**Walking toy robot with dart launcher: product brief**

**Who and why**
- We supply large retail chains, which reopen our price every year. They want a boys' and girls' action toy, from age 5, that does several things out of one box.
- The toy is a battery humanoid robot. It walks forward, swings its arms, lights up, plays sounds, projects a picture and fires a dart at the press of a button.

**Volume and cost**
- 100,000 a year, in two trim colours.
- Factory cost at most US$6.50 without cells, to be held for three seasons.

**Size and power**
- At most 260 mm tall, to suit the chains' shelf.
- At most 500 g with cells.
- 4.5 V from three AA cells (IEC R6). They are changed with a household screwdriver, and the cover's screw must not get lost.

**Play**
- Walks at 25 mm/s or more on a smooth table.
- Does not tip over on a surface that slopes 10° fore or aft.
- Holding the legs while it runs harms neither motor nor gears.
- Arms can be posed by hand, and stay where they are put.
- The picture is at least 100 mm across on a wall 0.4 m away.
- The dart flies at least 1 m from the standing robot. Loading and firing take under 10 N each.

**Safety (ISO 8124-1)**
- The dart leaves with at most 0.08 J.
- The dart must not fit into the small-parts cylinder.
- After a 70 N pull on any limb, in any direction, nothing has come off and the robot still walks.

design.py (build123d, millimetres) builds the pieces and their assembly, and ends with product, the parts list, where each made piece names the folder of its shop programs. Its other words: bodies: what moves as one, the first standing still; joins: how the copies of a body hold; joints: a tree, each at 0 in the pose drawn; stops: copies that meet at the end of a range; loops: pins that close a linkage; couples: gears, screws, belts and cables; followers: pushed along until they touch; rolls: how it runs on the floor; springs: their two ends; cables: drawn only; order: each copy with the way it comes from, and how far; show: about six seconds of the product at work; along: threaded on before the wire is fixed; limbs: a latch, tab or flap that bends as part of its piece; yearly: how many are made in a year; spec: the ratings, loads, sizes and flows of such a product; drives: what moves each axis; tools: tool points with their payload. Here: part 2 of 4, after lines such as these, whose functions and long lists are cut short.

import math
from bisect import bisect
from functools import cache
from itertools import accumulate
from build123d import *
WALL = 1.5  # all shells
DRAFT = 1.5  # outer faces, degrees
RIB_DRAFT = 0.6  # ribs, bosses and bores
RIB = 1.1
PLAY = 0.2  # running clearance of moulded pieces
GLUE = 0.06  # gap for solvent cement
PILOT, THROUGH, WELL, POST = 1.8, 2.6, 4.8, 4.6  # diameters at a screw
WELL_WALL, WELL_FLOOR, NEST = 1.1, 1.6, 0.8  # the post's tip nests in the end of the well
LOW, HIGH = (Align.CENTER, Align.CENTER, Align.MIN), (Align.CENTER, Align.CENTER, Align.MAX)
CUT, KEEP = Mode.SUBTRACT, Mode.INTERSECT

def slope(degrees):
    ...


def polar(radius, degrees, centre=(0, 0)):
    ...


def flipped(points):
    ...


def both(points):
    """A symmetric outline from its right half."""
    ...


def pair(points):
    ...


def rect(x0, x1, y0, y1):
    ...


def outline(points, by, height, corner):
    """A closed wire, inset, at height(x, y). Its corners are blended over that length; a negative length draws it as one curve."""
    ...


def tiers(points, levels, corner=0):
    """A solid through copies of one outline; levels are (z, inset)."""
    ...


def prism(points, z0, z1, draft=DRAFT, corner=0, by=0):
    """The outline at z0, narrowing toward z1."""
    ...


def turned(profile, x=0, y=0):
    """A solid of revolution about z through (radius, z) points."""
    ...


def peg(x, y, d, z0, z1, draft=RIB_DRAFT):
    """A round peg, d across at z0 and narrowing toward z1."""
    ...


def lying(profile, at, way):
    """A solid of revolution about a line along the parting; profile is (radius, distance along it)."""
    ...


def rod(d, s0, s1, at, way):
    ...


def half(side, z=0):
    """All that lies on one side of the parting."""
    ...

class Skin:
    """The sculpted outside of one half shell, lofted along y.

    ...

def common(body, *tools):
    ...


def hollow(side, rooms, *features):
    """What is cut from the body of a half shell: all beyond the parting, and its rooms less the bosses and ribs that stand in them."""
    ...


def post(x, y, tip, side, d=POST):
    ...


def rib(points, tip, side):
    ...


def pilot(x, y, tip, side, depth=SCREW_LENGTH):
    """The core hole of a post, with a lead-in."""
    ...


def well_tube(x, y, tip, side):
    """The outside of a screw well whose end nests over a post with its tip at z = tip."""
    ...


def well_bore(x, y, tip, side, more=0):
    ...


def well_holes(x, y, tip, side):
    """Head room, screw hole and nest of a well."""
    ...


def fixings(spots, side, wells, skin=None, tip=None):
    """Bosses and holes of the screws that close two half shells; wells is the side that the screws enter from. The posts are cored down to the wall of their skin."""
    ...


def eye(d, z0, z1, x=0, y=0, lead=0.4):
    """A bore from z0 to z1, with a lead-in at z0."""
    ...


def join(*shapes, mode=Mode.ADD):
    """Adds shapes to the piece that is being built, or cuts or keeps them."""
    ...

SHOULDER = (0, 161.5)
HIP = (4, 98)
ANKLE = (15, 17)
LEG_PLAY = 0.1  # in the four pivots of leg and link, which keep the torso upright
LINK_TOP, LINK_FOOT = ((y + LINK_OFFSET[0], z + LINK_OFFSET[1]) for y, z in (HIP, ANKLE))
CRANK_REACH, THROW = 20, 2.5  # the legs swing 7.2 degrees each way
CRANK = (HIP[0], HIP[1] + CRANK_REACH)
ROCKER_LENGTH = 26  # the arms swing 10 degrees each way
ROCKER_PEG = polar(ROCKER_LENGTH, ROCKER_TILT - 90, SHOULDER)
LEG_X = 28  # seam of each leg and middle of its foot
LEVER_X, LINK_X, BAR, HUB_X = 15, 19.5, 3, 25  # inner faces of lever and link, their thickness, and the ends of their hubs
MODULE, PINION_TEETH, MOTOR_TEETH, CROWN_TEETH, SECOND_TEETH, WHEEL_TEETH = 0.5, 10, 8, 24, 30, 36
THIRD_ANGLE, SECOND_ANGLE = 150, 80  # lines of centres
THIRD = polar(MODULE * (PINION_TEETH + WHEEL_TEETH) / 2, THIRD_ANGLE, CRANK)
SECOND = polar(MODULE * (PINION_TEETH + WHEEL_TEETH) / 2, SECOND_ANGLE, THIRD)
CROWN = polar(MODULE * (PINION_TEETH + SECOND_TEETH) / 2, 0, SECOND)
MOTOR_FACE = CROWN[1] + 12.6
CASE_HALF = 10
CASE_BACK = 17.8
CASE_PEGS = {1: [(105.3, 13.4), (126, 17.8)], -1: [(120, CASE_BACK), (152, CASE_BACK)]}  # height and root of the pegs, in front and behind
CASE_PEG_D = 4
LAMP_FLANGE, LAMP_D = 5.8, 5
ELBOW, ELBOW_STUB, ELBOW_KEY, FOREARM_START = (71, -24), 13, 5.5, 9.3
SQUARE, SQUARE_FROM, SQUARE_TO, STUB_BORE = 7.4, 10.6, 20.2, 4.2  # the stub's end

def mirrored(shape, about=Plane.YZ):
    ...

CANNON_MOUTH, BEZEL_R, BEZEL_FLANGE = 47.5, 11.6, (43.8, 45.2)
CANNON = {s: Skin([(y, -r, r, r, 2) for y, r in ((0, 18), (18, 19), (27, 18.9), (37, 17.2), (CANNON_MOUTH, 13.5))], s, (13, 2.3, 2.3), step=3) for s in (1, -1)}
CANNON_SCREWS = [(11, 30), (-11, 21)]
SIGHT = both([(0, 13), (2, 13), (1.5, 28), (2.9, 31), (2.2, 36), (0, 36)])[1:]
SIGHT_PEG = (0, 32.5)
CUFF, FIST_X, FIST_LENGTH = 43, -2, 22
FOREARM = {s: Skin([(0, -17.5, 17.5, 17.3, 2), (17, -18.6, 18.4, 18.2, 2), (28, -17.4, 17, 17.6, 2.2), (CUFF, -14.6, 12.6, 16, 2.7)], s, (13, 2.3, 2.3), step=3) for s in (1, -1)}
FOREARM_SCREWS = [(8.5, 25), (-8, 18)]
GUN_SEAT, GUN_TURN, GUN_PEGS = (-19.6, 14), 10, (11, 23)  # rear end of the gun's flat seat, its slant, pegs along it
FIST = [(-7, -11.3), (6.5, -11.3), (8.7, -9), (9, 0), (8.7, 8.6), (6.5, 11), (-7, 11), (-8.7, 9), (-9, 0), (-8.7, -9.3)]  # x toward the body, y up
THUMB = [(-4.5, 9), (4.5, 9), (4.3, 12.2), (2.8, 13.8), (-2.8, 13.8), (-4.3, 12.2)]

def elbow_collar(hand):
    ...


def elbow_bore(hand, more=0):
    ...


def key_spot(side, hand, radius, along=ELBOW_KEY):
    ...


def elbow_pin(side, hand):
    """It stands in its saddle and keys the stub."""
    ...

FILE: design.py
def forearm_fixings(side, hand, screws, skin):
    """The screws' bosses and holes, and the saddle that carries the end of the elbow's stub."""
    bosses, holes = fixings(screws, side, -1, skin)
    x, y, _ = key_spot(side, hand, 5.7)
    z = key_spot(side, hand, 4.8, ELBOW_KEY + 2.6).Z
    saddle = [(x + u, y + v) for u, v in both([(1.8, -10), (1.8, 1.9), (5.6, 1.9), (5.6, 3.3)])]
    return bosses + [rib(saddle, z, side)], holes + [elbow_bore(hand)]


def bezel_groove(more=0):
    a, b = BEZEL_FLANGE
    r = BEZEL_R + 0.1 + more
    return common(lying([(0, a - 3), (r - 0.6, a - 3), (r - 0.6, a - 0.15), (r + 1.2, a - 0.05), (r + 1.2, b + 0.05), (r, b + 0.15), (r, CANNON_MOUTH + 1), (0, CANNON_MOUTH + 1)], (0, 0, 0), (0, 1, 0)),
                  prism(rect(-20, 20, 0, 60), -r - 0.3, r + 0.3, 0))


def cannon_room(side, wall):
    return [CANNON[side].solid(wall), CANNON[side].pocket(rect(-4.2, 4.2, 11, 31), 2.1, wall)]  # with the room under the ridge


def cannon_half(side):
    skin = CANNON[side]
    bosses, holes = forearm_fixings(side, -1, CANNON_SCREWS, skin)
    mouth = prism(rect(-20, 20, BEZEL_FLANGE[0] - 1.4, CANNON_MOUTH + 2), 0, 20 * side, -RIB_DRAFT)
    with BuildPart() as shell:
        join(skin.solid(), elbow_collar(-1), skin.pads(pair(rect(7.5, 25, 11, 19)), 0.6), skin.pads([both([(5.5, 9.5), (6, 24), (4.6, 27), (6, 33), (3.6, 38.5)])], 2.1, bevel=2),  # band, ridge
             common(skin.solid(-1.6), *[prism(p, -2 * side, 9 * side) for p in pair([(13, 22), (25, 20.5), (25, 37), (13, 35.5)])]), skin.pads(pair([(9.5, 23), (13.6, 22), (13, 31), (9, 34)]), 0.9, bevel=1.2))  # cheeks, scales
        join(hollow(side, cannon_room(side, WALL), mouth, *bosses), *holes, bezel_groove(), *([peg(*SIGHT_PEG, 2.7, 12, 30, 0)] if side > 0 else []), mode=CUT)
        join(elbow_pin(side, -1))
    return shell.part


def make_cannon_top():
    return cannon_half(1)


def make_cannon_bottom():
    return cannon_half(-1)


def make_cannon_sight():
    skin = CANNON[1]
    with BuildPart() as sight:
        join(skin.layer(SIGHT, -3.4, -2.1 - GLUE))
        join(peg(*SIGHT_PEG, 2.6, skin.height(*SIGHT_PEG) - 1.2, skin.height(*SIGHT_PEG) + 2.8, 0))
    return sight.part


# Bezel, lens and projector are drawn along z, the bezel from the back of its flange.
LENS_SEAT, LENS_D, TUBE_D, TUBE_LENGTH, FILM_AT = 9, 7.4, 9.4, 19.7, 10.7  # the lens, f 12.2, throws the film sharp at 400
FILM_D, FILM_THICK = 4.8, 0.2


def make_bezel():
    thick = BEZEL_FLANGE[1] - BEZEL_FLANGE[0]
    with BuildPart() as bezel:
        join(turned([(BEZEL_R - 1.5, 0), (BEZEL_R + 1.1, 0), (BEZEL_R + 1.1, thick), (BEZEL_R, thick), (BEZEL_R - 0.1, 4.6), (10.6, 6), (9, 6.4), (8.8, 7.6), (6, 10), (5.4, 10.8), (LENS_D / 2 + 0.1, 10.8),
                     (LENS_D / 2 + 0.1, LENS_SEAT), (TUBE_D / 2 + 0.06, LENS_SEAT), (TUBE_D / 2 + 0.115, 3.5), (TUBE_D / 2 + 1.2, 3.5), (TUBE_D / 2 + 1.3, 7.55), (7.4, 6.6), (7.7, 5.1), (BEZEL_R - 1.6, 4.3)]))
        fin = Solid.extrude(Face(Wire.make_polygon([(6, -0.45, 9.4), (8.3, -0.45, 7.2), (8.9, -0.45, 7.2), (8.85, -0.45, 8.3), (6.2, -0.45, 10.4)])), (0, 0.9, 0))
        join(*[fin.rotate(Axis.Z, 20 * k) for k in range(18)])
        join(*[prism(rect(-15, 15, s * (BEZEL_R + 0.3), s * 15), -1, 3, 0) for s in (1, -1)], mode=CUT)  # flats key it
    return bezel.part


def make_projector_lens():
    with BuildPart() as lens:
        with BuildSketch(Plane.XZ):
            with BuildLine():
                Polyline((LENS_D / 2, 1.6), (LENS_D / 2, 1), (TUBE_D / 2 - 0.1, 1), (TUBE_D / 2 - 0.1, 0), (0, 0), (0, 2.9))
                RadiusArc((0, 2.9), (LENS_D / 2, 1.6), 6)
            make_face()
        revolve(axis=Axis.Z)
    return lens.part


def make_projector_tube():
    seat = TUBE_LENGTH - FILM_AT
    with BuildPart() as tube:
        join(turned([(LAMP_D / 2 + 0.3, 1.3), (3.8, 1.3), (4.1, seat), (4.55, TUBE_LENGTH - 3.3), (TUBE_D / 2 - 0.02, TUBE_LENGTH - 2.9), (TUBE_D / 2 - 0.02, TUBE_LENGTH), (3.5, TUBE_LENGTH),
                     (2.9, seat + 1), (1.8, seat + 1), (1.8, seat), (LAMP_D / 2 - 0.02, seat), (LAMP_D / 2 + GLUE, 1.6)]))
    return tube.part


def make_film():
    with BuildPart() as film:
        Cylinder(FILM_D / 2, FILM_THICK, align=LOW)
    return film.part


def gun_saddle(side, wall):
    x, y = GUN_SEAT
    plan = [(x, y), (-4, y), (-4, CUFF - 0.6), (x + (CUFF - 0.6 - y) * slope(GUN_TURN), CUFF - 0.6)]
    return tiers(plan, [(-side * (0.4 + wall / 3), wall), (side * (10.5 - wall / 2), wall + 0.15), (side * (11.7 - wall), wall + 1)])


def forearm_openings(side, more=0):
    at = Plane((FIST_X, CUFF - 1.6, 0), x_dir=(-1, 0, 0), z_dir=(0, 1, 0))
    cuts = [at * prism(flipped(p), -3, 3, 0, by=-0.1 - more) for p in (FIST, THUMB)] + [at * prism(rect(-10.7, 10.7, -4.1, 4.1), -1.5, 0, 0, by=-more)]
    return cuts + [rod(3.5 + 2 * more, -1, 3, (*polar(s, 90 - GUN_TURN, GUN_SEAT), 0), (*polar(1, -GUN_TURN), 0)) for s in GUN_PEGS]


def wrist_face(side, more=0):
    return prism(rect(-25, 25, CUFF - 0.05, CUFF + 10), -side, 25 * side, -RIB_DRAFT, by=-more)


def forearm_half(side):
    skin = FOREARM[side]
    bosses, holes = forearm_fixings(side, 1, FOREARM_SCREWS, skin)
    cuff = prism(rect(-20, 20, CUFF - 4.3, CUFF + 2), 0, 20 * side, -RIB_DRAFT)
    plates = [skin.pads([both([(7.5, 15), (7, 23)]), both([(7.5, 26), (4.5, 37)])], 1.6, bevel=1.4)] if side > 0 else []
    with BuildPart() as shell:
        join(skin.solid(), elbow_collar(1), gun_saddle(side, 0), skin.pads([rect(-25, 25, 8.5, 13.4)], 0.7), skin.pads([[(15.6, 24), (25, 22.5), (25, 35), (13.2, 34)]], 1.5), *plates)  # band, cheek, plates
        join(hollow(side, [skin.solid(WALL), gun_saddle(side, WALL)], cuff, *bosses), *holes, *forearm_openings(side), wrist_face(side), mode=CUT)
        join(elbow_pin(side, 1))
    return shell.part


def make_forearm_top():
    return forearm_half(1)


def make_forearm_bottom():
    return forearm_half(-1)


def fist_room(wall):
    return [tiers(flipped(FIST), [(-1.4 - wall, wall), (FIST_LENGTH - 1.5 - wall / 2, wall + 0.35), (FIST_LENGTH - wall, wall + 1.6)]),
            tiers(THUMB if not wall else [(x, min(y, 9) - 4 if y == 9 else y) for x, y in THUMB], [(-1.4 - wall, wall), (15 - wall, wall + 0.3), (17.5 - wall, wall + 1.1 - wall / 2)])]


def make_fist():
    with BuildPart() as fist:
        join(*fist_room(0), prism(rect(-10.6, 10.6, -4, 4), -1.4, -0.1, 0))
        for y in (-5.8, -0.3, 5.2):  # between the fingers
            groove = [(-0.55, 0.1), (0, -0.5), (0.55, 0.1)]
            join(Solid.extrude(Face(Wire.make_polygon([(-12, y + u, FIST_LENGTH + v) for u, v in groove])), (24, 0, 0)),
                 prism([(-8.1, y), (-9.6, y + 1.1), (-9.6, y - 1.1)], 6, 25, -RIB_DRAFT), mode=CUT)
        join(*fist_room(WALL), mode=CUT)
    return fist.part


# The dummy gun is drawn on its seat: y forward, z outward.
GUN = [(-6, 2), (6, 2), (10.5, 9), (10.8, 27), (10.2, 30), (10.2, 46), (-9, 46), (-9, 32), (-10, 28), (-10, 9)]
GUN_HIGH, GUN_REAR, GUN_RAMP = 9, 3, 19  # height, height at the rear, and slope between them


def gun_ramp(y, wall):
    return GUN_REAR + (y - GUN[0][1]) * slope(GUN_RAMP) - 1.06 * wall


def gun_room(wall):
    ramp = Solid.extrude(Face(Wire.make_polygon([(-15, 0, -5), (-15, 50, -5), (-15, 50, gun_ramp(50, wall)), (-15, 0, gun_ramp(0, wall))])), (30, 0, 0))
    return common(tiers(GUN, [(-wall, wall), (6.5 - wall / 2, wall + 0.2), (GUN_HIGH - wall, wall + 2.2)]), ramp)


def make_gun():
    with BuildPart() as gun:
        join(gun_room(0), *[tiers(rect(x - 1.9, x + 1.9, 45, 50), [(0, 0), (2.6, 0.1), (3.9, 1)], 1) for x in (-5.5, 7)])
        join(tiers([(-5, 20), (5.5, 20), (7.5, 22), (7.5, 26), (3.5, 29.5), (-3, 29.5), (-7, 26), (-7, 22)], [(8.5, 0), (9.9, 1)]), *[tiers(rect(x - 1.4, x + 1.4, 31, 44), [(8.5, 0), (9.8, 0.8)]) for x in (-4, 4.5)])
        join(gun_room(WALL), mode=CUT)
        join(*[peg(0, s, 3.5 - 2 * GLUE, -2.5, min(gun_ramp(s, WALL / 2), GUN_HIGH - WALL / 2), -RIB_DRAFT) for s in GUN_PEGS])
    return gun.part


# ---------------------------------------------------------------- legs
# The left leg is drawn lying on its seam: x rearward, y the height above the floor, z outward.

# height, front, back, outward, inward
LEG_ROWS = [(16, -12.5, 32.5, 20.1, 20.1), (33, -11.5, 27, 18.4, 19.4), (45, -10, 21, 14.8, 17.6), (55, -10.5, 15.5, 12.6, 16), (64, -12, 13, 11.3, 15.8), (76, -13.5, 14.5, 11.3, 17), (101.3, -14.5, 15.5, 10.5, 17.2)]
LEG = {1: Skin([(y, a, b, out, 2.6) for y, a, b, out, _ in LEG_ROWS], 1, None, (14, 2.7, 2.1), 4), -1: Skin([(y, a, b, inn, 2.9) for y, a, b, _, inn in LEG_ROWS], -1, None, (14, 2.7, 2.6), 4)}
KNEE, KNEE_D, KNEE_FACES = (12, 65.5), 13, {1: 14, -1: 20}
ANKLE_D, ANKLE_FACE, ANKLE_GAP, ANKLE_PEG, SHOE_PAD = 20, 24.6, 20.6, 5, 18.4
LEG_HEM = [(-16, 5), (37, 5), (37, 23.5), (28, 23), (24, 21), (15, 24), (7, 21.5), (1, 23.4), (-3, 27.4), (-7, 31.4), (-16, 35)]  # cut away to clear the shoe
CHEEK = [(6, 18), (24, 18), (24.5, 26), (19, 38), (4, 38), (1.5, 27)]  # from the calf to the ankle
TENDON = [(13.5, 60.5), (17.2, 59.5), (21.9, 49.5), (19.6, 46.2), (17.5, 47)]  # block under the knee
HEEL_ARCH = [(0, -3), (8.7, -3), (8.2, 0.6), (7.4, 1.2), (5.4, 1.3), (4.8, 2), (0, 2.2)]
HIP_OPENING = [(-9.3, 93.8), (9.8, 93.8), (9.8, 106), (-9.3, 106)]  # under the pelvis
THIGH_SCREW, SHIN_SCREWS = (10.6, 88), [(-4.8, 43), (16.8, 42)]
LEVER_WIDE, LEVER_RIB, LEVER_EYE, LEVER_PEG = 7.4, 2.8, 66, 3.4  # the lever's blade, its rib, and the height and size of the peg that it hangs on
LEVER_SEATS = (LEVER_EYE, 70, 74, 84, 88, 91.5)  # notched cross ribs that grip the blade's edges


def leg_room(side, wall):
    top, knee = ANKLE_FACE - wall, KNEE_FACES[side] - wall
    r, k = ANKLE_D / 2 - wall, KNEE_D / 2 - wall
    disc = [(0, 10), (r + 0.6, 10), (r, top - 1.3), (r - 1.3, top)] + ([(r - 3, top), (r - 3.5, top - 0.5), (r - 4.6, top - 0.5), (r - 5.2, top + 0.1), (0, top + 0.3)] if not wall else [(0, top)])
    cap = [(0, -0.5 - wall), (k + 0.2, -0.5 - wall), (k - 0.15, knee - 1.2), (k - 1.2, knee)] + ([(k - 2.6, knee), (k - 3, knee - 0.45), (0, knee - 0.3)] if not wall else [(0, knee)])
    cheek = [outline(CHEEK, wall + by, lambda x, y: side * (z - wall - (y - 20) * lean), 0) for z, lean, by in ((8, 0, 0), (22.2, 0.27, 0.3), (23.4, 0.27, 1.6 - wall / 2))]
    return [LEG[side].solid(wall), turned([(r, z * side) for r, z in disc], *ANKLE), turned([(r, z * side) for r, z in cap], *KNEE), Solid.make_loft(cheek, ruled=True)]


def leg_hem(side, more=0):
    return prism(LEG_HEM, -2 * side, (ANKLE_GAP + more) * side, RIB_DRAFT, by=-more)


def hip_opening(more=0):
    return prism(HIP_OPENING, 2, -25, -RIB_DRAFT, by=-more)


@cache
def leg_half(side):
    skin = LEG[side]
    lever_in, lever_out, rib_top = LEVER_X - LEG_X, LEVER_X + BAR - LEG_X, HUB_X - LEG_X
    plates = [[(0, 55.5), (0, 34), (4.5, 27.5), (12, 29.5), (19.5, 29), (18.5, 38), (9, 56)]] + [[(-5, 81.4), (5, 79), (5.5, 92), (-4, 93)]] * (side > 0)  # calf, thigh
    steps = [[(-20, 79.5), (-2, 77), (8, 75.5), (20, 78), (20, 79.6), (8, 77.1), (-2, 78.6), (-20, 81.1)]]  # round the thigh
    slots = [rect(5.5, 12.8, y, y + 1.8) for y in (37, 41.5)] + [rect(-2.6, 3.2, y, y + 1.5) for y in (82.3, 85.5, 88.7)] * (side > 0)
    seams = [p for y in (37.5, 48.5) for p in (rect(-20, -1.5, y, y + 0.7), rect(50 - 0.75 * y, 40, y, y + 0.7))]
    thigh, shin = fixings([THIGH_SCREW], side, 1, skin), fixings(SHIN_SCREWS, side, -1, skin)
    notch = prism(rect(HIP[0] - LEVER_WIDE / 2, HIP[0] + LEVER_WIDE / 2, LEVER_EYE - 4, HIP[1] - 4), lever_in, 0, -RIB_DRAFT, by=-0.03)
    stays = [rib(rect(-20, 20, y - 0.6, y + 0.6), lever_out + 0.5, -1) for y in LEVER_SEATS] if side < 0 else []
    ankle = turned([(r, z * side) for r, z in ((1.3, 13), (ANKLE_PEG / 2 - 0.4, 13), (ANKLE_PEG / 2 - 0.08, 13.5), (ANKLE_PEG / 2, SHOE_PAD + PLAY), (3.5, SHOE_PAD + PLAY), (3.6, ANKLE_FACE - 1), (1.1, ANKLE_FACE - 1))], *ANKLE)
    with BuildPart() as shell:
        join(*leg_room(side, 0), skin.pads(steps, 0.7), skin.pads(plates, 1.3, bevel=1.2), skin.pads([[(-20, 55.5), (-6, 55.5), (-1.6, 57), (-1.6, 59.4), (-20, 62)]], 1.6))  # the last is the knee guard
        join(tiers(TENDON, [(-side / 2, 0), (3.4 * side, 0.1), (4.4 * side, 0.9)]), lying(HEEL_ARCH, (30.3, 22.5, 0), (*polar(1, 18), 0)))
        join(skin.dents(slots, 0.6, on=1.3), skin.dents(seams, 0.35), mode=CUT)
        join(hollow(side, leg_room(side, WALL), *thigh[0], *shin[0], *stays), leg_hem(side), *thigh[1], *shin[1], *[hip_opening(), notch] * (side < 0), mode=CUT)
        if side > 0:  # a blade presses the lever into its seats
            join(ankle, common(rib(rect(HIP[0] - RIB / 2, HIP[0] + RIB / 2, LEVER_SEATS[1] - 0.5, LEVER_SEATS[-1] + 1), rib_top + 0.03, 1), skin.solid(WALL / 2), half(-1, 0.5)))
        else:
            join(ankle, turned([(0, -skin.depth(HIP[0], LEVER_EYE, 0) - 0.3), (LEVER_PEG / 2, -skin.depth(HIP[0], LEVER_EYE, 0) - 0.3), (LEVER_PEG / 2, lever_out - 0.4), (LEVER_PEG / 2 - 0.4, lever_out), (0, lever_out)], HIP[0], LEVER_EYE))
    return shell.part


def make_left_leg_outer():
    return leg_half(1)


def make_left_leg_inner():
    return leg_half(-1)


def make_right_leg_outer():
    return mirrored(leg_half(1), Plane.XY)


def make_right_leg_inner():
    return mirrored(leg_half(-1), Plane.XY)


# Shoe and sole are drawn upright, from the joint between them.
SOLE_TOP = 3.6
SHOE = Skin([(-37, -22.4, 22.4, 21.6, 2.6), (-10, -22.2, 22.2, 22.4, 2.6), (5, -21, 21, 21.5, 2.6), (20, -20, 20, 16.5, 3), (35, -19.8, 19.8, 14, 3.2)], 1, (23, 3.4, 2.1), (8, 3.5, 2.6))
INSTEP = Skin([(-15.5, -16, 16, 30.5, 2.6), (5, -16, 16, 30.5, 2.6), (25, -15.5, 15.5, 27, 2.6)], 1, (14, 2.6, 2.3), (16, 2.6, 2), 4.5)
STRAP = both([(0, -21), (10, -19.5), (17, -14), (19.5, -8.5), (25, -6), (25, 5), (18, 4), (16.6, -4.5), (14.5, -6), (11.5, -12), (0, -14)])  # recess across the instep
SOLE_SCREWS, SOLE_TIP = [(s * x, y) for x, y in ((15, -12), (14.2, 24)) for s in (1, -1)], 2.6
TYRE_D, TYRE_WIDTH, HUB_D = 13, 10, 9
ROLLERS, PAWL_OFFSET = (-26, 17), (8.5, 5.5)
PAWL_STOP, PAWL_LIFT = (-6.5, 3.08), 14  # a rib in the shoe keeps each pawl from falling over
SKID, SKID_CLEAR = rect(-3, 3, 33, 35), 0.35  # under the heel, so that it stands on a 10 degree slope
FIN_IN, FIN_OUT, PIN_D, FOOT_PIN, PIVOT_D = 8.8, 10.3, 2, 23, 2.7  # the rollers' steel axles, and the moulded pivots of pawls and link, lie in open slots of two fins
FOOT_PIN_PROFILE = [(0, 0), (PIN_D / 2 - 0.2, 0), (PIN_D / 2, 0.2), (PIN_D / 2, FOOT_PIN - 0.2), (PIN_D / 2 - 0.2, FOOT_PIN), (0, FOOT_PIN)]
RATCHET_TEETH, RATCHET_ROOT, RATCHET_TIP = 10, 3.8, 5
FOOT_HOLES = [(y, TYRE_D / 2) for y in ROLLERS] + [(y + PAWL_OFFSET[0], TYRE_D / 2 + PAWL_OFFSET[1]) for y in ROLLERS] + [LINK_FOOT]
FOOT_SLOTS = [(y, z - SOLE_TOP, d / 2) for (y, z), d in zip(FOOT_HOLES, [PIN_D + PLAY] * 4 + [PIVOT_D + LEG_PLAY])]


def shoe_room(wall):
    pad = tiers(rect(-SHOE_PAD - 0.3, SHOE_PAD + 0.3, ANKLE[0] - 5, ANKLE[0] + 4.6), [(-0.6 - wall, wall), (16.5 - wall / 2, wall + 0.35), (18 - wall, wall + 1.8)])
    return [SHOE.solid(wall), INSTEP.solid(wall), pad]


def ankle_hole(side, reach=21):
    return rod(ANKLE_PEG + LEG_PLAY, 12.5, reach, (0, ANKLE[0], ANKLE[1] - SOLE_TOP), (side, 0, 0))

def make_shoe():
    bars = [both([(0, y - wide), (5.5, y - wide + 0.2), (10.8, y - wide + 1.2), (10.8, y + 1.2), (5.5, y + 0.2), (0, y)]) for y, wide in ((-28.2, 1.5), (-33, 1))]  # level across the toe
    stops = [rib(rect(5.4, FIN_IN - 0.4, y + PAWL_STOP[0] - 0.6, y + PAWL_STOP[0] + 0.7), z + PAWL_STOP[1] - SOLE_TOP, 1) for y, z in FOOT_HOLES[2:4]]
    stops += [rib(rect(s * (FIN_OUT + 0.2), s * (FIN_OUT + 0.2 + RIB + 2 * (y > SOLE_SCREWS[-1][1])), y - 2.2, y + 2.2), z + r, 1) for y, z, r in FOOT_SLOTS[:-1] for s in (1, -1)]  # they close the sole's slots
    y, z, r = FOOT_SLOTS[-1]
    keepers = [rib(rect(s * FIN_IN, s * (FIN_OUT + 2), y - 1.6, y + 1.6), z + r, 1) for s in (1, -1)]  # over the link's pivot
    posts = [post(x, y, SOLE_TIP, 1) for x, y in SOLE_SCREWS]
    with BuildPart() as shoe:
        join(SHOE.solid())
        join(SHOE.dents([STRAP], 0.45), SHOE.dents(bars, 0.35, corner=1), mode=CUT)
        join(*shoe_room(0)[1:])
        join(hollow(1, shoe_room(WALL), *stops, *keepers, *posts), *[pilot(x, y, SOLE_TIP, 1, max(SHOE.depth(x, y, PILOT) - SOLE_TIP, 7)) for x, y in SOLE_SCREWS],
             ankle_hole(1), ankle_hole(-1), prism(rect(-FIN_OUT - 0.1, FIN_OUT + 0.1, -2, 10.5), 16, 40, 0) - keepers, mode=CUT)
    return shoe.part


def sole_slot(y, z, r):
    """It is round at the bottom, and flares upward."""
    at = lambda u, v: Vector(-FIN_OUT - 0.3, y + u, z + v)
    side = [at(r, 0), at(r + 0.03, r), at(r + 1.3, r + 12), at(-r - 1.3, r + 12), at(-r - 0.03, r), at(-r, 0)]
    rim = Wire([Edge.make_three_point_arc(side[-1], at(0, -r), side[0]), *[Edge.make_line(a, b) for a, b in zip(side, side[1:])]])
    return Solid.extrude(Face(rim), (2 * FIN_OUT + 0.6, 0, 0))


def sole_wells(more=0):
    return [well_bore(x, y, SOLE_TIP, -1, more) for x, y in SOLE_SCREWS]


def make_sole():
    plan = [(y, b) for y, _, b, _, _ in SHOE.laid(0.8)]
    rim = Wire([Edge.make_spline([Vector(x, y, 0) for y, x in plan] + [Vector(-x, y, 0) for y, x in plan[::-1]], periodic=True)])
    fin = [(-30, -0.5), (28.6, -0.5), (28.4, 10.4), (24, 11.3), (13, 11.3), (8.2, 21.7), (1.8, 21.7), (-3, 11.3), (-20, 11.3), (-29.3, 5.6)]
    with BuildPart() as sole:
        join(Solid.extrude(Face(rim), (0, 0, -WALL)), prism(SKID, 0, SKID_CLEAR - SOLE_TOP, 2))
        for s in (1, -1):
            join(common(Solid.extrude(Face(Wire.make_polygon([(s * 7, y, z) for y, z in fin])), (s * 6, 0, 0)), prism(rect(s * (FIN_IN - 0.1), s * (FIN_OUT + 0.05), -40, 40), -1, 25, 0.5)))
        join(*[peg(x, y, WELL + 2 * WELL_WALL, SOLE_TIP + NEST, -0.5, -RIB_DRAFT) for x, y in SOLE_SCREWS],
             *[prism(rect(math.copysign(FIN_IN + 1, x), x, y - 2.4, y + 2.4), -0.5, SOLE_TIP + NEST - 0.1) for x, y in SOLE_SCREWS])  # wells, tied to the fins
        join(*[hole for x, y in SOLE_SCREWS for hole in well_holes(x, y, SOLE_TIP, -1)], *[prism(rect(-5.5, FIN_IN - 0.15, y - 6.3, y + 6.3), -3, 1, 0) for y in ROLLERS], mode=CUT)
        join(*[sole_slot(*slot) for slot in FOOT_SLOTS], mode=CUT)
    return sole.part


# Rollers, pawls and the pieces of the drive are drawn along z, which lies across the robot.

def bore(d, z0=-30, z1=30, x=0, y=0):
    return peg(x, y, d, z0, z1, 0)


def make_roller():
    end, step = FIN_IN - PLAY, 360 / RATCHET_TEETH
    with BuildPart() as roller:
        with BuildSketch(Plane.XY.offset(TYRE_WIDTH / 2 + 0.3)):
            Polygon(*[polar(r, 90 + step * k + a) for k in range(RATCHET_TEETH) for r, a in ((RATCHET_ROOT, 0), (RATCHET_TIP, 0), (RATCHET_TIP, 5))], align=None)
        extrude(amount=2.8)
        join(turned([(0, -end), (2.1, -end), (2.2, -TYRE_WIDTH / 2), (HUB_D / 2 - 0.5, -TYRE_WIDTH / 2), (HUB_D / 2 - 0.1, 0.5 - TYRE_WIDTH / 2), (HUB_D / 2, TYRE_WIDTH / 2), (RATCHET_TIP, TYRE_WIDTH / 2),
                     (RATCHET_TIP, TYRE_WIDTH / 2 + 0.5), (2.2, TYRE_WIDTH / 2 + 0.5), (2.1, end), (0, end)]))
        join(eye(PIN_D - 0.04, -end, end + 1), mode=CUT)
    return roller.part


def make_tyre():
    r, w, seat = TYRE_D / 2, TYRE_WIDTH / 2, HUB_D / 2 - 0.15
    with BuildPart() as tyre:
        with BuildSketch(Plane.XZ):
            Polygon((seat, 0), (seat + 0.06, -w), (r - 0.6, -w), (r - 0.05, 0.5 - w), (r, 0), (r - 0.05, w - 0.5), (r - 0.6, w), (seat + 0.06, w), align=None)
        revolve(axis=Axis.Z)
    return tyre.part


def make_foot_pin():
    """The axle of a roller, knurled in the middle."""
    with BuildPart() as pin:
        join(turned(FOOT_PIN_PROFILE))
    return pin.part


def spindle(d, middle, thick_at, tip):
    """It fills the room between the sole's fins, and has a pivot at each end."""
    end, r = FIN_IN - PLAY, d / 2
    radius = lambda z: r + 0.6 - abs(z - thick_at) * slope(RIB_DRAFT)
    side = lambda s: [(radius(middle + s * end), middle + s * end), (r, middle + s * end), (r, middle + s * (tip - 0.3)), (r - 0.3, middle + s * tip), (0, middle + s * tip)]
    return turned([*side(-1)[::-1], (radius(thick_at), thick_at), *side(1)])


def make_pawl():
    """Its own weight lays it on the ratchet, with over twice what the friction of its pivots takes."""
    with BuildPart() as pawl:
        with BuildSketch(Plane.XY.offset(TYRE_WIDTH / 2 + 0.8)):
            Polygon((-8.3, -1.55), (-7.75, -1.55), (-6.3, -0.2), (-3.2, -0.2), (0, -1.4), (0, 1.4), (-6.6, 1.5), (-8.3, 0.3), align=None)
        extrude(amount=2.3)
        join(spindle(PIN_D, 0, TYRE_WIDTH / 2 + 1.4, FOOT_PIN / 2))
    return pawl.part


# ---------------------------------------------------------------- drive
# x rearward, y the height above the floor, z to the robot's left.
# Case, gears and cranks are precision mouldings, with bores and centres within 0.03.

SHIFT, BACKLASH, PRESSURE = 0.3, 0.1, 20
CASE = [(-1, 93.5), (9, 93.5), (13.5, 99), (CASE_BACK, 111), (CASE_BACK, MOTOR_FACE + 26.9), (-5.7, MOTOR_FACE + 26.9), (-5.7, 153), (-12.3, 149), (-14.4, 140), (-17.8, 129), (-17.8, 117.5), (-13.4, 109.5), (-13.4, 104), (-8.5, 98.5)]
CASE_SCREWS = [(9.5, 105.6), (-8.8, 110.6), (-8.2, 145.9)]
SHAFT_D, SHAFT_HALF, SHAFT_FLAT, COLLAR, COLLAR_D = 3, 13.5, 1, (-7.9, -6.7), 7.8  # a flat at each end, so far from the axis, sets the cranks 180 degrees apart
GEAR_SEAT_D, DISC_SEAT_D = 4.4, 3.4  # the output gear turns on the first; the clutch disc is pressed on the knurl of the second, up to the shoulder
HIP_PIN_D, HIP_PIN_HALF, HIP_COLLAR_D, HIP_COLLAR = 4, 27, 5.3, 1.2  # the collar is shut in between the halves of the case
CLIP_AT, CLIP_THICK, CLIP_GROOVE, CLIP_D = HUB_X + 0.1, 0.6, 3.2, 7  # DIN 6799 3.2
GEAR_PIN = 18  # ISO 2338, ordered +0 / -0.2 in length for its blind seats
CROWN_SPAN, SECOND_SPAN, THIRD_SPAN = (-7.4, 0.7), (-1.3, 7.6), (-0.6, 7.6)  # along their pins
CROWN_BACK, CROWN_FLOAT = -4, (0.02, 0.25)  # it is drawn on its thrust boss, where its teeth push it: contact ratio 1.2, and 1.1 with all play taken up
OUTPUT_SPAN, CLUTCH_TEETH, CLUTCH_R, DISC_THICK = (-0.2, 2), 8, 7.6, 2.5
CRANK_PIN, ROCKER_PIN, PINION_COLLAR = 4.6, 3.5, 0.9
PINION_TIGHT = 0.04  # on the motor's shaft
LEVER_HEAD, LEVER_STOP_AT, LEVER_STOP = 10.4, 27, 7.9  # its width above the hip; lugs of the case, from so far above the hip, catch a forced leg at that angle
STOP_HALF, STOP_THICK, STOP_STEP, STOP_FILLET = 12.5, 3, 4.4, 1  # the lugs are the ends of two ribs, a step apart, which run under the lever
FLUTES, FLUTE_R, FLUTE_DEPTH, ROCKER_HIGH, ROCKER_X = 20, 7, 0.55, 8, CASE_HALF + 0.3
MOTOR_D, MOTOR_FLATS, MOTOR_BODY, MOTOR_CAP, MOTOR_TABS = 20.1, 15.1, 25, 5, 3  # size 130
MOTOR_SHAFT, MOTOR_SHAFT_L, MOTOR_BOSS, MOTOR_BOSS_H = 2, 9, 6.1, 1.6


def spur(teeth, z0, z1, turn=0):
    """Involute teeth; pinions are shifted outward and wheels inward. A tooth points along turn."""
    shift = SHIFT if teeth < 17 else -SHIFT
    pitch = MODULE * teeth / 2
    base, root, tip = pitch * math.cos(math.radians(PRESSURE)), pitch + MODULE * (shift - 1.25), pitch + MODULE * (shift + {MOTOR_TEETH: 0.86, PINION_TEETH: 0.9}.get(teeth, 0.95))
    involute = lambda r: math.tan(a := math.acos(min(base / r, 1))) - a
    thick = MODULE * (math.pi / 2 + 2 * shift * slope(PRESSURE)) - BACKLASH / 2
    flank = lambda r: math.degrees(thick / 2 / pitch + involute(pitch) - involute(r))
    low, edges = max(base, root), []
    for k in range(teeth):
        at = lambda r, way, k=k: Vector(*polar(r, turn + 360 * k / teeth + way * flank(r)), z0)
        edges += [Edge.make_three_point_arc(at(low, way), at((low + tip) / 2, way), at(tip, way)) for way in (-1, 1)]
        edges += [Edge.make_line(at(tip, -1), at(tip, 1)), Edge.make_line(at(root, 1), at(root, -1, k + 1))]
        if low > root:
            edges += [Edge.make_line(at(root, way), at(low, way)) for way in (-1, 1)]
    return Solid.extrude(Face(Wire(edges)), (0, 0, z1 - z0))


def make_motor_pinion():
    """The collar takes the gate, and keeps the hub from splitting."""
    with BuildPart() as pinion:
        join(spur(MOTOR_TEETH, -0.1, 4.5, 90), bore(5.3, -PINION_COLLAR, 0))
        join(eye(MOTOR_SHAFT - PINION_TIGHT, -PINION_COLLAR, 5, lead=0.3), mode=CUT)
    return pinion.part


def make_crown_gear():
    low, high = CROWN_SPAN
    face, pitch = -2.75, MODULE * CROWN_TEETH / 2
    flanks = lambda r, foot, top: Wire.make_polygon([(r, -foot, face - 0.1), (r, foot, face - 0.1), (r, top, -1.72), (r, -top, -1.72)])
    tooth = Solid.make_loft([flanks(pitch - 0.1, 0.47, 0.16), flanks(pitch + 0.85, 0.6, 0.1)], ruled=True)
    with BuildPart() as gear:
        join(bore(2 * pitch + 1.9, CROWN_BACK, face), peg(0, 0, 4.4, CROWN_BACK + 0.5, low, 1), spur(PINION_TEETH, face - 0.1, high, 180))
        join(*[tooth.rotate(Axis.Z, 90 + 360 * (k + 0.5) / CROWN_TEETH) for k in range(CROWN_TEETH)])
        join(eye(PIN_D + 0.05, low, high + 1, lead=0.3), mode=CUT)
    return gear.part


def make_second_gear():
    low, high = SECOND_SPAN
    with BuildPart() as gear:
        join(spur(SECOND_TEETH, low, low + 1.7, 180 / SECOND_TEETH), peg(0, 0, 6.4, low + 1, high - 4.5, 1), spur(PINION_TEETH, high - 5, high, SECOND_ANGLE + 180))
        join(bore(PIN_D + 0.1), mode=CUT)
    return gear.part


def make_third_gear():
    low, high = THIRD_SPAN
    with BuildPart() as gear:
        join(spur(WHEEL_TEETH, high - 1.9, high, SECOND_ANGLE + 180 / WHEEL_TEETH), spur(PINION_TEETH, low, high - 1, THIRD_ANGLE + 180))
        join(bore(PIN_D + 0.1), mode=CUT)
    return gear.part


def clutch_teeth(more=0):
    face = OUTPUT_SPAN[1]
    ridge = Solid.extrude(Face(Wire.make_polygon([(4.6 - more, y, face + z) for y, z in ((-0.8 - more, 0.1), (-0.25 - more, -0.6 - more), (0.25 + more, -0.6 - more), (0.8 + more, 0.1))])), (2.6 + 2 * more, 0, 0))
    return [ridge.rotate(Axis.Z, 360 * k / CLUTCH_TEETH) for k in range(CLUTCH_TEETH)]


def make_output_gear():
    low, high = OUTPUT_SPAN
    with BuildPart() as gear:
        join(spur(WHEEL_TEETH, low, high, THIRD_ANGLE + 180 / WHEEL_TEETH), peg(0, 0, 6.2, low + 0.5, low - 3, 0))
        join(bore(GEAR_SEAT_D + 0.1), *clutch_teeth(0.03), mode=CUT)
    return gear.part


def make_clutch_disc():
    face = OUTPUT_SPAN[1]
    with BuildPart() as disc:
        join(bore(2 * CLUTCH_R, face, face + DISC_THICK), *clutch_teeth())
        join(bore(DISC_SEAT_D - 0.08), mode=CUT)
    return disc.part


def collar(d, z0, z1):
    return [(d / 2 - 0.2, z0), (d / 2, z0 + 0.2), (d / 2, z1 - 0.2), (d / 2 - 0.2, z1)]


DISC_SEAT_END = OUTPUT_SPAN[1] + DISC_THICK + 0.1
SHAFT_PROFILE = [(0, -SHAFT_HALF), (SHAFT_D / 2 - 0.3, -SHAFT_HALF), (SHAFT_D / 2, 0.3 - SHAFT_HALF), (SHAFT_D / 2, COLLAR[0]), *collar(COLLAR_D, *COLLAR), (GEAR_SEAT_D / 2, COLLAR[1]), (GEAR_SEAT_D / 2, OUTPUT_SPAN[1]),
                 (DISC_SEAT_D / 2, OUTPUT_SPAN[1]), (DISC_SEAT_D / 2, DISC_SEAT_END), (SHAFT_D / 2, DISC_SEAT_END + 0.5), (SHAFT_D / 2, SHAFT_HALF - 0.3), (SHAFT_D / 2 - 0.3, SHAFT_HALF), (0, SHAFT_HALF)]
HIP_PIN_PROFILE = [(0, -HIP_PIN_HALF), (HIP_PIN_D / 2 - 0.5, -HIP_PIN_HALF), (HIP_PIN_D / 2, 0.5 - HIP_PIN_HALF), (HIP_PIN_D / 2, -HIP_COLLAR / 2), *collar(HIP_COLLAR_D, -HIP_COLLAR / 2, HIP_COLLAR / 2),
                   (HIP_PIN_D / 2, HIP_COLLAR / 2), (HIP_PIN_D / 2, HIP_PIN_HALF - 0.5), (HIP_PIN_D / 2 - 0.5, HIP_PIN_HALF), (0, HIP_PIN_HALF)]
FLAT_FROM = CASE_HALF + PLAY


def make_crank_shaft():
    with BuildPart() as shaft:
        join(turned(SHAFT_PROFILE))
        join(*[prism(rect(-2, 2, s * SHAFT_FLAT, s * 2), s * FLAT_FROM, s * (SHAFT_HALF + 1), 0) for s in (1, -1)], mode=CUT)
    return shaft.part


def make_hip_pin():
    with BuildPart() as pin:
        join(turned(HIP_PIN_PROFILE))
        for s in (1, -1):
            join(bore(HIP_PIN_D + 1, s * CLIP_AT, s * (CLIP_AT + CLIP_THICK + 0.05)) - bore(CLIP_GROOVE), mode=CUT)
    return pin.part


def make_crank():
    """Its bore has a flat on the side of the pin."""
    r, top = CRANK_PIN / 2, LEVER_X + BAR
    flat = Solid.extrude(Face(Wire.make_polygon([(-3, y, z) for y, z in ((3, FLAT_FROM), (SHAFT_FLAT + 0.3, FLAT_FROM), (SHAFT_FLAT, FLAT_FROM + 0.3), (SHAFT_FLAT, top), (3, top))])), (6, 0, 0))
    with BuildPart() as crank:
        join(peg(0, 0, 7, SHAFT_HALF + 0.2, FLAT_FROM, 1), bore(10.4, SHAFT_HALF, LEVER_X - PLAY))
        join(turned([(0, SHAFT_HALF + 0.5), (r, SHAFT_HALF + 0.5), (r, top), (r - 0.5, top + 0.4), (0, top + 0.4)], 0, THROW))
        join(eye(SHAFT_D - 0.05, FLAT_FROM, SHAFT_HALF, lead=0.3) - flat, peg(0, THROW, 1.8, top + 1, LEVER_X + 0.3), mode=CUT)
    return crank.part


def make_leg_lever():
    """Drawn from the hip: the ribbed blade below, the crank's slot and the rocker's fork above."""
    low, fork, hub = LEVER_EYE - HIP[1], ROCKER_PEG[1] - HIP[1], HUB_X - LEVER_X
    with BuildPart() as lever:
        with BuildSketch():
            with Locations((0, low / 2)):
                SlotCenterToCenter(-low, LEVER_WIDE, rotation=90)
            Polygon(*both([(LEVER_WIDE / 2, -5.5), (LEVER_HEAD / 2, -1), (LEVER_HEAD / 2, LEVER_STOP_AT + STOP_STEP + STOP_THICK), (4, fork - 3), (4, fork + 3), (3, fork + 4)]), align=None)
            with Locations((0, CRANK_REACH)):
                SlotCenterToCenter(2 * THROW + 0.6, CRANK_PIN + PLAY, rotation=90, mode=CUT)
            with Locations((0, fork + 3)):
                SlotCenterToCenter(7.4, ROCKER_PIN + PLAY, rotation=90, mode=CUT)
        extrude(amount=BAR)
        join(peg(0, 0, 8.2, BAR - 0.5, hub, 1), prism(rect(-LEVER_RIB / 2, LEVER_RIB / 2, LEVER_SEATS[1] - 1 - HIP[1], -2.5), BAR - 0.5, hub, RIB_DRAFT))
        join(eye(HIP_PIN_D + LEG_PLAY, 0, 2, lead=0.6), pin_seat(HIP_PIN_D + LEG_PLAY, 0.5, hub + 1, (0, 0)), eye(LEVER_PEG + 0.06, 0, BAR + 1, 0, low, 0.3), mode=CUT)
    return lever.part


LINK_LENGTH = math.dist(HIP, ANKLE)


def make_parallel_link():
    with BuildPart() as link:
        with BuildSketch():
            with Locations((0, -LINK_LENGTH / 2)):
                Rectangle(4, LINK_LENGTH)
            Circle(3.6)
            with Locations((0, -LINK_LENGTH)):
                Circle(2.7)
        extrude(amount=BAR / 2, both=True)
        join(peg(0, 0, 6.8, 1, HUB_X - LINK_X - BAR / 2, 1), spindle(PIVOT_D, LEG_X - LINK_X - BAR / 2, 0, FIN_OUT - 0.1).translate((0, -LINK_LENGTH, 0)))
        join(eye(HIP_PIN_D + LEG_PLAY, -BAR / 2, 10, lead=0.6), mode=CUT)
    return link.part


FINGER_X, FINGER_THICK, FINGER_LENGTH, RING_OPENING, RING_WALL = 9.4, 2.3, 14, 6, 2
FINGER_PRELOAD = 0.3  # the free nose lies so far under the floor of its flute


def make_rocker():
    """A ring on the detent ring, with a spring finger that clicks into its flutes."""
    r, out = FLUTE_R + 0.15, FINGER_X + FINGER_THICK
    nose = FLUTE_R - FLUTE_DEPTH - FINGER_PRELOAD
    with BuildPart() as rocker:
        with BuildSketch():
            Circle(r + RING_WALL)
            Circle(r, mode=CUT)
            with Locations((RING_OPENING + 2, 0)):
                Rectangle(4, 14, mode=CUT)
            Polygon((-1.5, -8), (-1.5, -FINGER_LENGTH - 2.4), (out, -FINGER_LENGTH - 2.4), (out, 1.3), (nose + 1.2, 1.3), (nose, 0.14), (nose, -0.14), (nose + 1.2, -1.3), (FINGER_X, -1.3), (FINGER_X, -FINGER_LENGTH),
                    (1.5, -FINGER_LENGTH), (1.5, -8), align=None)
        extrude(amount=ROCKER_HIGH)
        with BuildSketch():
            with Locations((0, (-8 - ROCKER_LENGTH) / 2 - 1.5)):
                SlotCenterToCenter(ROCKER_LENGTH - 11, 6, rotation=90)
        extrude(amount=2.5)
        join(turned([(0, 1), (ROCKER_PIN / 2, 1), (ROCKER_PIN / 2, ROCKER_HIGH - 0.2), (ROCKER_PIN / 2 - 0.4, ROCKER_HIGH + 0.2), (0, ROCKER_HIGH + 0.2)], 0, -ROCKER_LENGTH))
        join(eye(2 * (nose - 0.2), ROCKER_HIGH, ROCKER_HIGH - 1, lead=0.8), mode=CUT)  # lead-in of the nose
    return rocker.part


def make_detent_ring():
    step, top = 360 / FLUTES, SQUARE_TO - ROCKER_X
    with BuildPart() as ring:
        with BuildSketch(Plane.XY.offset(0.4)):
            Circle(FLUTE_R)
            with PolarLocations(FLUTE_R - FLUTE_DEPTH, FLUTES, start_angle=step / 2):
                Polygon((0, -0.14), (0.8, -0.94), (0.8, 0.94), (0, 0.14), align=None, mode=CUT)
        extrude(amount=ROCKER_HIGH - 0.1)
        join(bore(16, ROCKER_HIGH + PLAY, top))
        join(prism(rect(-SQUARE / 2, SQUARE / 2, -SQUARE / 2, SQUARE / 2), -1, 12, 0, by=-0.05), mode=CUT)
    return ring.part


def case_shell(side, wall):
    return prism(CASE, -side * wall, side * (CASE_HALF - wall), 1, 2, by=wall - 0.1 * bool(wall))


def case_notches(side, more=0):
    """Seat of the motor's upper boss, and the ways out for its terminals."""
    top = MOTOR_FACE + MOTOR_BODY
    return [rod(MOTOR_BOSS + 0.04 + 2 * more, top - 1, top + 3, (CROWN[0], 0, 0), (0, 1, 0)),
            *[prism(rect(CROWN[0] + s * 6.6 - 1, CROWN[0] + s * 6.6 + 1, top - 0.5, top + 3), -side, side * (1.6 + more), 0, by=-more) for s in (1, -1)]]


def pin_seat(d, z0, z1, at):
    """It fits over the first 3, then opens with its draft."""
    r, fit = d / 2, z0 + math.copysign(3, z1 - z0)
    return turned([(0, z0), (r, z0), (r, fit), (r + abs(z1 - fit) * slope(0.55), z1), (0, z1)], *at)


def lever_stop(side, rise):
    """A rib across the case, with a notch in which the leg lever swings; rise is its height above the lowest one."""
    edge = lambda way, up: polar(math.hypot(LEVER_HEAD / 2, up), 90 - way * (LEVER_STOP + math.degrees(math.atan2(LEVER_HEAD / 2, up))), HIP)
    low, top = edge(1, LEVER_STOP_AT)[1] + rise, side * (LEVER_X + BAR)
    swing = [edge(way, LEVER_STOP_AT + rise + up) for way, up in ((-1, -1), (1, -1), (1, STOP_THICK + 1), (-1, STOP_THICK + 1))]
    with BuildPart(mode=Mode.PRIVATE) as notch:
        join(prism(swing, top, side * (LEVER_X - STOP_FILLET), RIB_DRAFT))
        fillet(notch.edges().group_by(Axis((0, 0, 0), (0, 0, side)))[0].sort_by(SortBy.LENGTH)[:2], STOP_FILLET)
    with BuildPart(mode=Mode.PRIVATE) as stop:
        join(prism(rect(HIP[0] - STOP_HALF, HIP[0] + STOP_HALF, low, low + STOP_THICK), top, side * (CASE_HALF - 0.5), -RIB_DRAFT))
        join(notch.part, mode=CUT)
    return stop.part


def case_half(side):
    inner = CASE_HALF - WALL
    end = lambda span: span[side > 0] + side * (CROWN_FLOAT[side > 0] if span == CROWN_SPAN else PLAY)
    with BuildPart() as case:
        join(case_shell(side, 0))
        join(*[lying([(0, 0), (CASE_PEG_D / 2, 0), (CASE_PEG_D / 2, long + 0.7), (CASE_PEG_D / 2 - 0.3, long + 1), (0, long + 1)], (-way * (root - 1), y, 0), (-way, 0, 0)) - half(-side)
               for way, long in ((1, 3), (-1, 1.6)) for y, root in CASE_PEGS[way]])
        join(case_shell(side, WALL), mode=CUT)
        join(*[peg(*at, 6.4, side * (HIP_COLLAR / 2 + 0.1), side * (inner + 0.5), -RIB_DRAFT) for at in (HIP, LINK_TOP)], *[lever_stop(side, rise) for rise in (0, STOP_STEP)])
        join(peg(*HIP, 7.2, side * (LEVER_X - PLAY), side * (CASE_HALF - 0.5), -DRAFT), peg(*LINK_TOP, 6.6, side * (LINK_X - PLAY), side * (CASE_HALF - 0.5), -RIB_DRAFT),
             turned([(0, side * 9.5), (STUB_BORE / 2 - 0.1, side * 9.5), (STUB_BORE / 2 - 0.2, side * 16.5), (1.4, side * 17), (0, side * 17)], *SHOULDER))
        join(*[peg(*at, 4, end(span), side * (inner + 0.5), -DRAFT) for at, span in ((CROWN, CROWN_SPAN), (SECOND, SECOND_SPAN), (THIRD, THIRD_SPAN))])
        join(prism(rect(-7, CASE_BACK - 0.7, MOTOR_FACE - 1.3, MOTOR_FACE - 0.1), 0, side * (inner + 0.5), -0.5) - rod(MOTOR_BOSS + 0.04, 140, 150, (CROWN[0], 0, 0), (0, 1, 0)),
             *[prism(rect(CROWN[0] - 5, CROWN[0] + 5, y, y + 1.2), side * (MOTOR_FLATS / 2 + 0.03), side * (inner + 0.5), 0) for y in (MOTOR_FACE + 3, MOTOR_FACE + 16)])
        reach = prism(CASE, -2 * side, side * (inner + 0.7), 1, 2, by=0.6)
        join(common(reach, *[post(x, y, side, -1) if side < 0 else well_tube(x, y, 1, 1) for x, y in CASE_SCREWS]) if side > 0 else Compound([peg(x, y, POST, 1, -inner - 0.5, -RIB_DRAFT) for x, y in CASE_SCREWS]))
        join(*[hole for x, y in CASE_SCREWS for hole in (well_holes(x, y, 1, 1) if side > 0 else [pilot(x, y, 1, -1)])], *case_notches(side), mode=CUT)
        join(*[bore(PIN_D + 0.03, side * (GEAR_PIN / 2 + 0.05), -side * 5, *at) for at in (CROWN, SECOND, THIRD)], *[pin_seat(HIP_PIN_D + 0.05, side * tip, 0, at) for at, tip in ((HIP, LEVER_X), (LINK_TOP, LINK_X))],
             bore(SHAFT_D + 0.1, -30, 30, *CRANK), mode=CUT)
    return case.part


def make_gear_case_left():
    return case_half(1)


def make_gear_case_right():
    return case_half(-1)


# name: wire, outside, active coils, free length, fitted length
SPRINGS = {"clutch": (0.7, 7.8, 3, 9.3, OUTPUT_SPAN[0] - COLLAR[1]), "launch": (0.55, 9.2, 6, 27, 7.6), "latch": (0.35, 3.8, 8, 13, 9.9)}


def spring(name):
    wire, outer, _, _, fitted = SPRINGS[name]
    with BuildPart() as coil:
        Cylinder(outer / 2, fitted, align=LOW)
        Cylinder(outer / 2 - wire, fitted, align=LOW, mode=CUT)
    return coil.part


def make_clutch_spring():
    return spring("clutch")


def make_launch_spring():
    return spring("launch")


def make_latch_spring():
    return spring("latch")


# ---------------------------------------------------------------- launcher
# The drum is drawn about its axis: y rearward, z up.

DRUM_AT, DRUM_R, DRUM_FRONT, DRUM_REAR = (-42, 206.5), 16.3, -15, 25
DRUM_MOUTH, DRUM_FLANGE, DRUM_SETBACK = 12.4, 13.7, 3  # its origin lies so far behind the middle of the cradle
DRUM_SCREWS = [(10, 7), (-10, 7)]
DART_LENGTH, DART_D, DART_RIB, DART_HEAD, DART_HEAD_LONG = 63, 5.6, 1.6, 9.6, 18  # too long to lie within the small-parts cylinder of ISO 8124-1
TAIL_D, TAIL_NECK, TAIL_KNOB, DART_SHOULDER = 4, 2.1, 4.6, 10.2  # the gate catches the knob 0.9 deep; the plunger pushes on the ends of the ribs
DART_TAIL = 22  # loaded and latched
BUTTON_Y, BUTTON_LONG, BUTTON_HALF, BUTTON_TOP = 2, 4, 2.3, 23.5
GATE_THICK, GATE_HOLE, GATE_TRAVEL, GATE_TOP, GATE_ARM = 2, 6.6, 2.2, 13.5, 2.4  # an arm joins the gate to the button
GATE_Y = DART_TAIL - TAIL_KNOB - GATE_THICK
GUIDES = [GATE_Y - PLAY - 1.2, GATE_Y + GATE_THICK + PLAY]  # cross walls before and behind the gate; the first seats the spring
PLUNGER_D, PLUNGER_FLANGE, PLUNGER_CUP, PLUNGER_FLOOR, STROKE = 9.8, 2.4, 7.8, 1.2, 14  # a round cup whose flange runs in four rails from end to end
PLUNGER_NOSE = DART_TAIL - DART_SHOULDER - PLUNGER_CUP
FACE_AT = DRUM_FRONT + 2.9  # the back of the face's flange
CRADLE_HALF, SPRING_SEAT = 5.7, -13.5


def drum_room(side, wall):
    a, b, r = DRUM_FRONT + wall, DRUM_REAR - wall, DRUM_R - wall
    c, d = (way * (CRADLE_HALF + 0.1) - DRUM_SETBACK for way in (-1, 1))  # seat of the cradle
    outer = [(0, a - 0.5), (14.8, a), (16, a + 1.2), (16, -12.4), (15.6, -11.9), (15.6, -11.3), (16.8, -10.5), (16.8, c - 0.4), (r, c), (r, d), (16.8, d + 0.4), (16.8, 9), (16.1, 9.8),
             (16.1, 19.5), (16.7, 20.2), (16.7, b - 1.5), (15.2, b), (0, b + 0.5)]
    body = lying(outer if not wall else [(0, a - 0.5), (r - 0.9, a), (r - 0.3, a + 0.8), (r - 0.3, b - 0.8), (r - 0.9, b), (0, b + 0.5)], (0, 0, 0), (0, 1, 0))
    hood = [tiers(rect(-7, 7, -3.5, 13), [(10, wall), (17.3 - wall / 2, wall + 0.3), (18.5 - wall, wall + 1.2)])] if side > 0 else []
    return [body, *hood]


def drum_seats(more=0):
    """Grooves for the flanges of face and cap; the flanges' flats key them."""
    seats = []
    for y, way in ((DRUM_FRONT, 1), (DRUM_REAR, -1)):
        r = DRUM_MOUTH + 0.1 + more
        seats.append(common(lying([(0, -2), (r, -2), (r, 1.45), (DRUM_FLANGE + 0.1, 1.55), (DRUM_FLANGE + 0.1, 2.95), (r, 3.05), (r, 4.4), (0, 4.4)], (0, y, 0), (0, way, 0)), prism(rect(-20, 20, -30, 30), -r - 0.4, r + 0.4, 0)))
    return seats


def drum_half(side):
    with BuildPart() as drum:
        join(*drum_room(side, 0), common(rod(2 * DRUM_R + 2, -4.6, 4.6, (0, -DRUM_SETBACK, 0), (0, 1, 0)), prism(rect(-20, 20, -9, 9), -8.3, 8.3, 0)))  # side plates over the cradle's tips
        if side > 0:
            join(tiers(rect(-2.2, 2.2, -13, -3), [(14.5, 0), (17.2, 0.1), (17.9, 0.8)]), *[tiers(rect(x - 0.9, x + 0.9, -1, 11), [(18, 0), (19.4, 0.35)]) for x in (-4.3, 4.3)])  # sight and button guards
        join(common(rod(2 * DRUM_R + 0.6, 10.6, 18.8, (0, 0, 0), (0, 1, 0)), *[prism(rect(s * x0, s * x1, 9, 20), 2 * side, 20 * side, 0) for s in (1, -1) for x0, x1 in ((8.2, 11.2), (13.6, 15.2))]))  # panels round the breech
        walls = [rib(rect(-17, 17, y, y + 1.2), 0, side) for y in GUIDES] + [rib(rect(-17, 17, y, y + 3.4), 0, side) for y in (DRUM_FRONT + 0.8, DRUM_REAR - 4.2)]
        walls += [rib(rect(s * 3, s * (3 + RIB), DRUM_FRONT + 3, GUIDES[0] + 0.5), 0, side) for s in (1, -1)]  # rails
        if side < 0:
            walls += [rib(rect(s * 5.4, s * 6.6, GUIDES[0] + 0.5, GUIDES[1] + 0.5), 0, -1) for s in (1, -1)] + [post(0, GATE_Y + 1, SPRING_SEAT + 3, -1, 6.6)]
            bosses, holes = fixings(DRUM_SCREWS, side, -1)
        else:
            bosses, holes = [post(*at, -NEST, 1) for at in DRUM_SCREWS], [pilot(*at, -NEST, 1, 10.4) for at in DRUM_SCREWS]
        barrel = lying([(0, DRUM_FRONT), (PLUNGER_D / 2 + 0.15, DRUM_FRONT), (PLUNGER_D / 2 + 0.15, GUIDES[0]), (TAIL_D / 2 + 0.8, GUIDES[0]), (TAIL_D / 2 + 0.4, GUIDES[0] + 0.4), (TAIL_D / 2 + 0.4, DART_TAIL), (0, DART_TAIL)], (0, 0, 0), (0, 1, 0))
        join(hollow(side, drum_room(side, WALL), *walls, *bosses), *holes, *drum_seats(), barrel, mode=CUT)
        if side > 0:  # for the button and its arm
            join(prism(rect(-BUTTON_HALF, BUTTON_HALF, BUTTON_Y, BUTTON_Y + BUTTON_LONG), 19, 14, -0.8, by=-PLAY), prism(rect(-GATE_ARM / 2, GATE_ARM / 2, GUIDES[0] - 0.5, GATE_Y), GATE_TOP, -1, -RIB_DRAFT, by=-PLAY), mode=CUT)
        else:  # for its spring
            join(prism(rect(-2.2, 2.2, GATE_Y - 3, GATE_Y + 4.6), SPRING_SEAT + 3, 1, -0.8), peg(0, GATE_Y + 1, 4.2, SPRING_SEAT, SPRING_SEAT + 4, 0), mode=CUT)
    return drum.part


def make_drum_top():
    return drum_half(1)


def make_drum_bottom():
    return drum_half(-1)


def end_flats():
    return [prism(rect(-15, 15, s * (DRUM_MOUTH + 0.4), s * 16), -2, 3, 0) for s in (1, -1)]


def make_drum_face():
    """Drawn along z from the back of its flange."""
    r, sleeve = DRUM_MOUTH, FACE_AT - PLUNGER_NOSE + STROKE  # the barrel's end stops the plunger
    with BuildPart() as face:
        join(turned([(r - 1.4, 0), (DRUM_FLANGE, 0), (DRUM_FLANGE, 1.3), (r, 1.3), (r - 0.1, 4), (r - 1.4, 5.4), (5, 6.2), (4.4, 7.2), (DART_D / 2 + 0.7, 7.2), (DART_D / 2 + 0.2, 6.7), (DART_D / 2 + 0.3, sleeve),
                     (4.4, sleeve), (4.5, 4.7), (r - 2.1, 4), (r - 1.5, 3.3)]))
        join(*[turned([(0, 5), (2.7, 5), (2.6, 6.8), (2, 7.2), (1.9, 10), (0.9, 10), (0.8, 7), (0, 7)], *polar(8.3, 30 + 60 * k)) for k in range(6)])  # dummy muzzles
        join(*end_flats(), mode=CUT)
    return face.part

def make_drum_cap():
    r = DRUM_MOUTH
    with BuildPart() as cap:
        join(turned([(r - 1.4, 0), (DRUM_FLANGE, 0), (DRUM_FLANGE, 1.3), (r, 1.3), (r - 0.1, 4), (r - 1.2, 5.2), (5.4, 5.4), (5, 6), (3.8, 6), (3.4, 5.4), (2.6, 5.4), (2.2, 6.2), (0, 6.3),
                     (0, 4.6), (1.6, 4.5), (2, 3.9), (r - 1.9, 3.8), (r - 1.5, 3.3)]))
        join(*[tiers(rect(5, 10.6, -0.7, 0.7), [(5, 0), (5.9, 0.2)]).rotate(Axis.Z, 90 * k) for k in range(4)])
        join(*end_flats(), mode=CUT)
    return cap.part


def make_release_button():
    """Button, arm and gate in one, drawn latched: y up from the dart's axis, z rearward from the gate."""
    front = BUTTON_Y - GATE_Y
    arm = [Wire.make_polygon([(x, y, z) for x, y in rect(-wide / 2, wide / 2, low, GATE_TOP - z * slope(RIB_DRAFT))]) for z, wide, low in ((1, GATE_ARM, 7.8), (front - 0.1, GATE_ARM - 0.3, 9.5))]
    button = both([(1, GATE_TOP - 1), (1, GATE_TOP + 0.2), (BUTTON_HALF, GATE_TOP + 1.5), (BUTTON_HALF, BUTTON_TOP)])
    with BuildPart() as gate:
        with BuildSketch():
            Polygon(*both([(0, -6.4), (0.9, -6.4), (1.15, -3.6), (5.2, -3.6), (5.2, GATE_TRAVEL), (7, GATE_TRAVEL), (7, 7), (2, GATE_TOP - 0.5), (0, GATE_TOP - 0.5)]), align=None)
        extrude(amount=GATE_THICK)
        join(eye(GATE_HOLE, 0, GATE_THICK + 1, 0, GATE_TRAVEL), mode=CUT)
        join(Solid.make_loft(arm, ruled=True), tiers(button, [(front, 0.05), (front + BUTTON_LONG - 0.6, 0), (front + BUTTON_LONG, 0.15)]))
    return gate.part


def make_plunger():
    """The dart's ribs sit in the cup, and its tail passes through the floor to the gate. It is round, so that it works however it turns."""
    r, cup, end = PLUNGER_D / 2, DART_D / 2 + 0.15, PLUNGER_CUP + PLUNGER_FLOOR
    with BuildPart() as plunger:
        join(turned([(cup + 0.6, 0), (r - 0.3, 0), (r, 0.3), (r, PLUNGER_FLANGE), (cup + 1, PLUNGER_FLANGE), (cup + 0.93, end - 0.4), (cup + 0.55, end), (TAIL_D / 2 + 0.15, end),
                     (TAIL_D / 2 + 0.15, PLUNGER_CUP), (cup, PLUNGER_CUP), (cup + 0.08, 0.5)]))
    return plunger.part
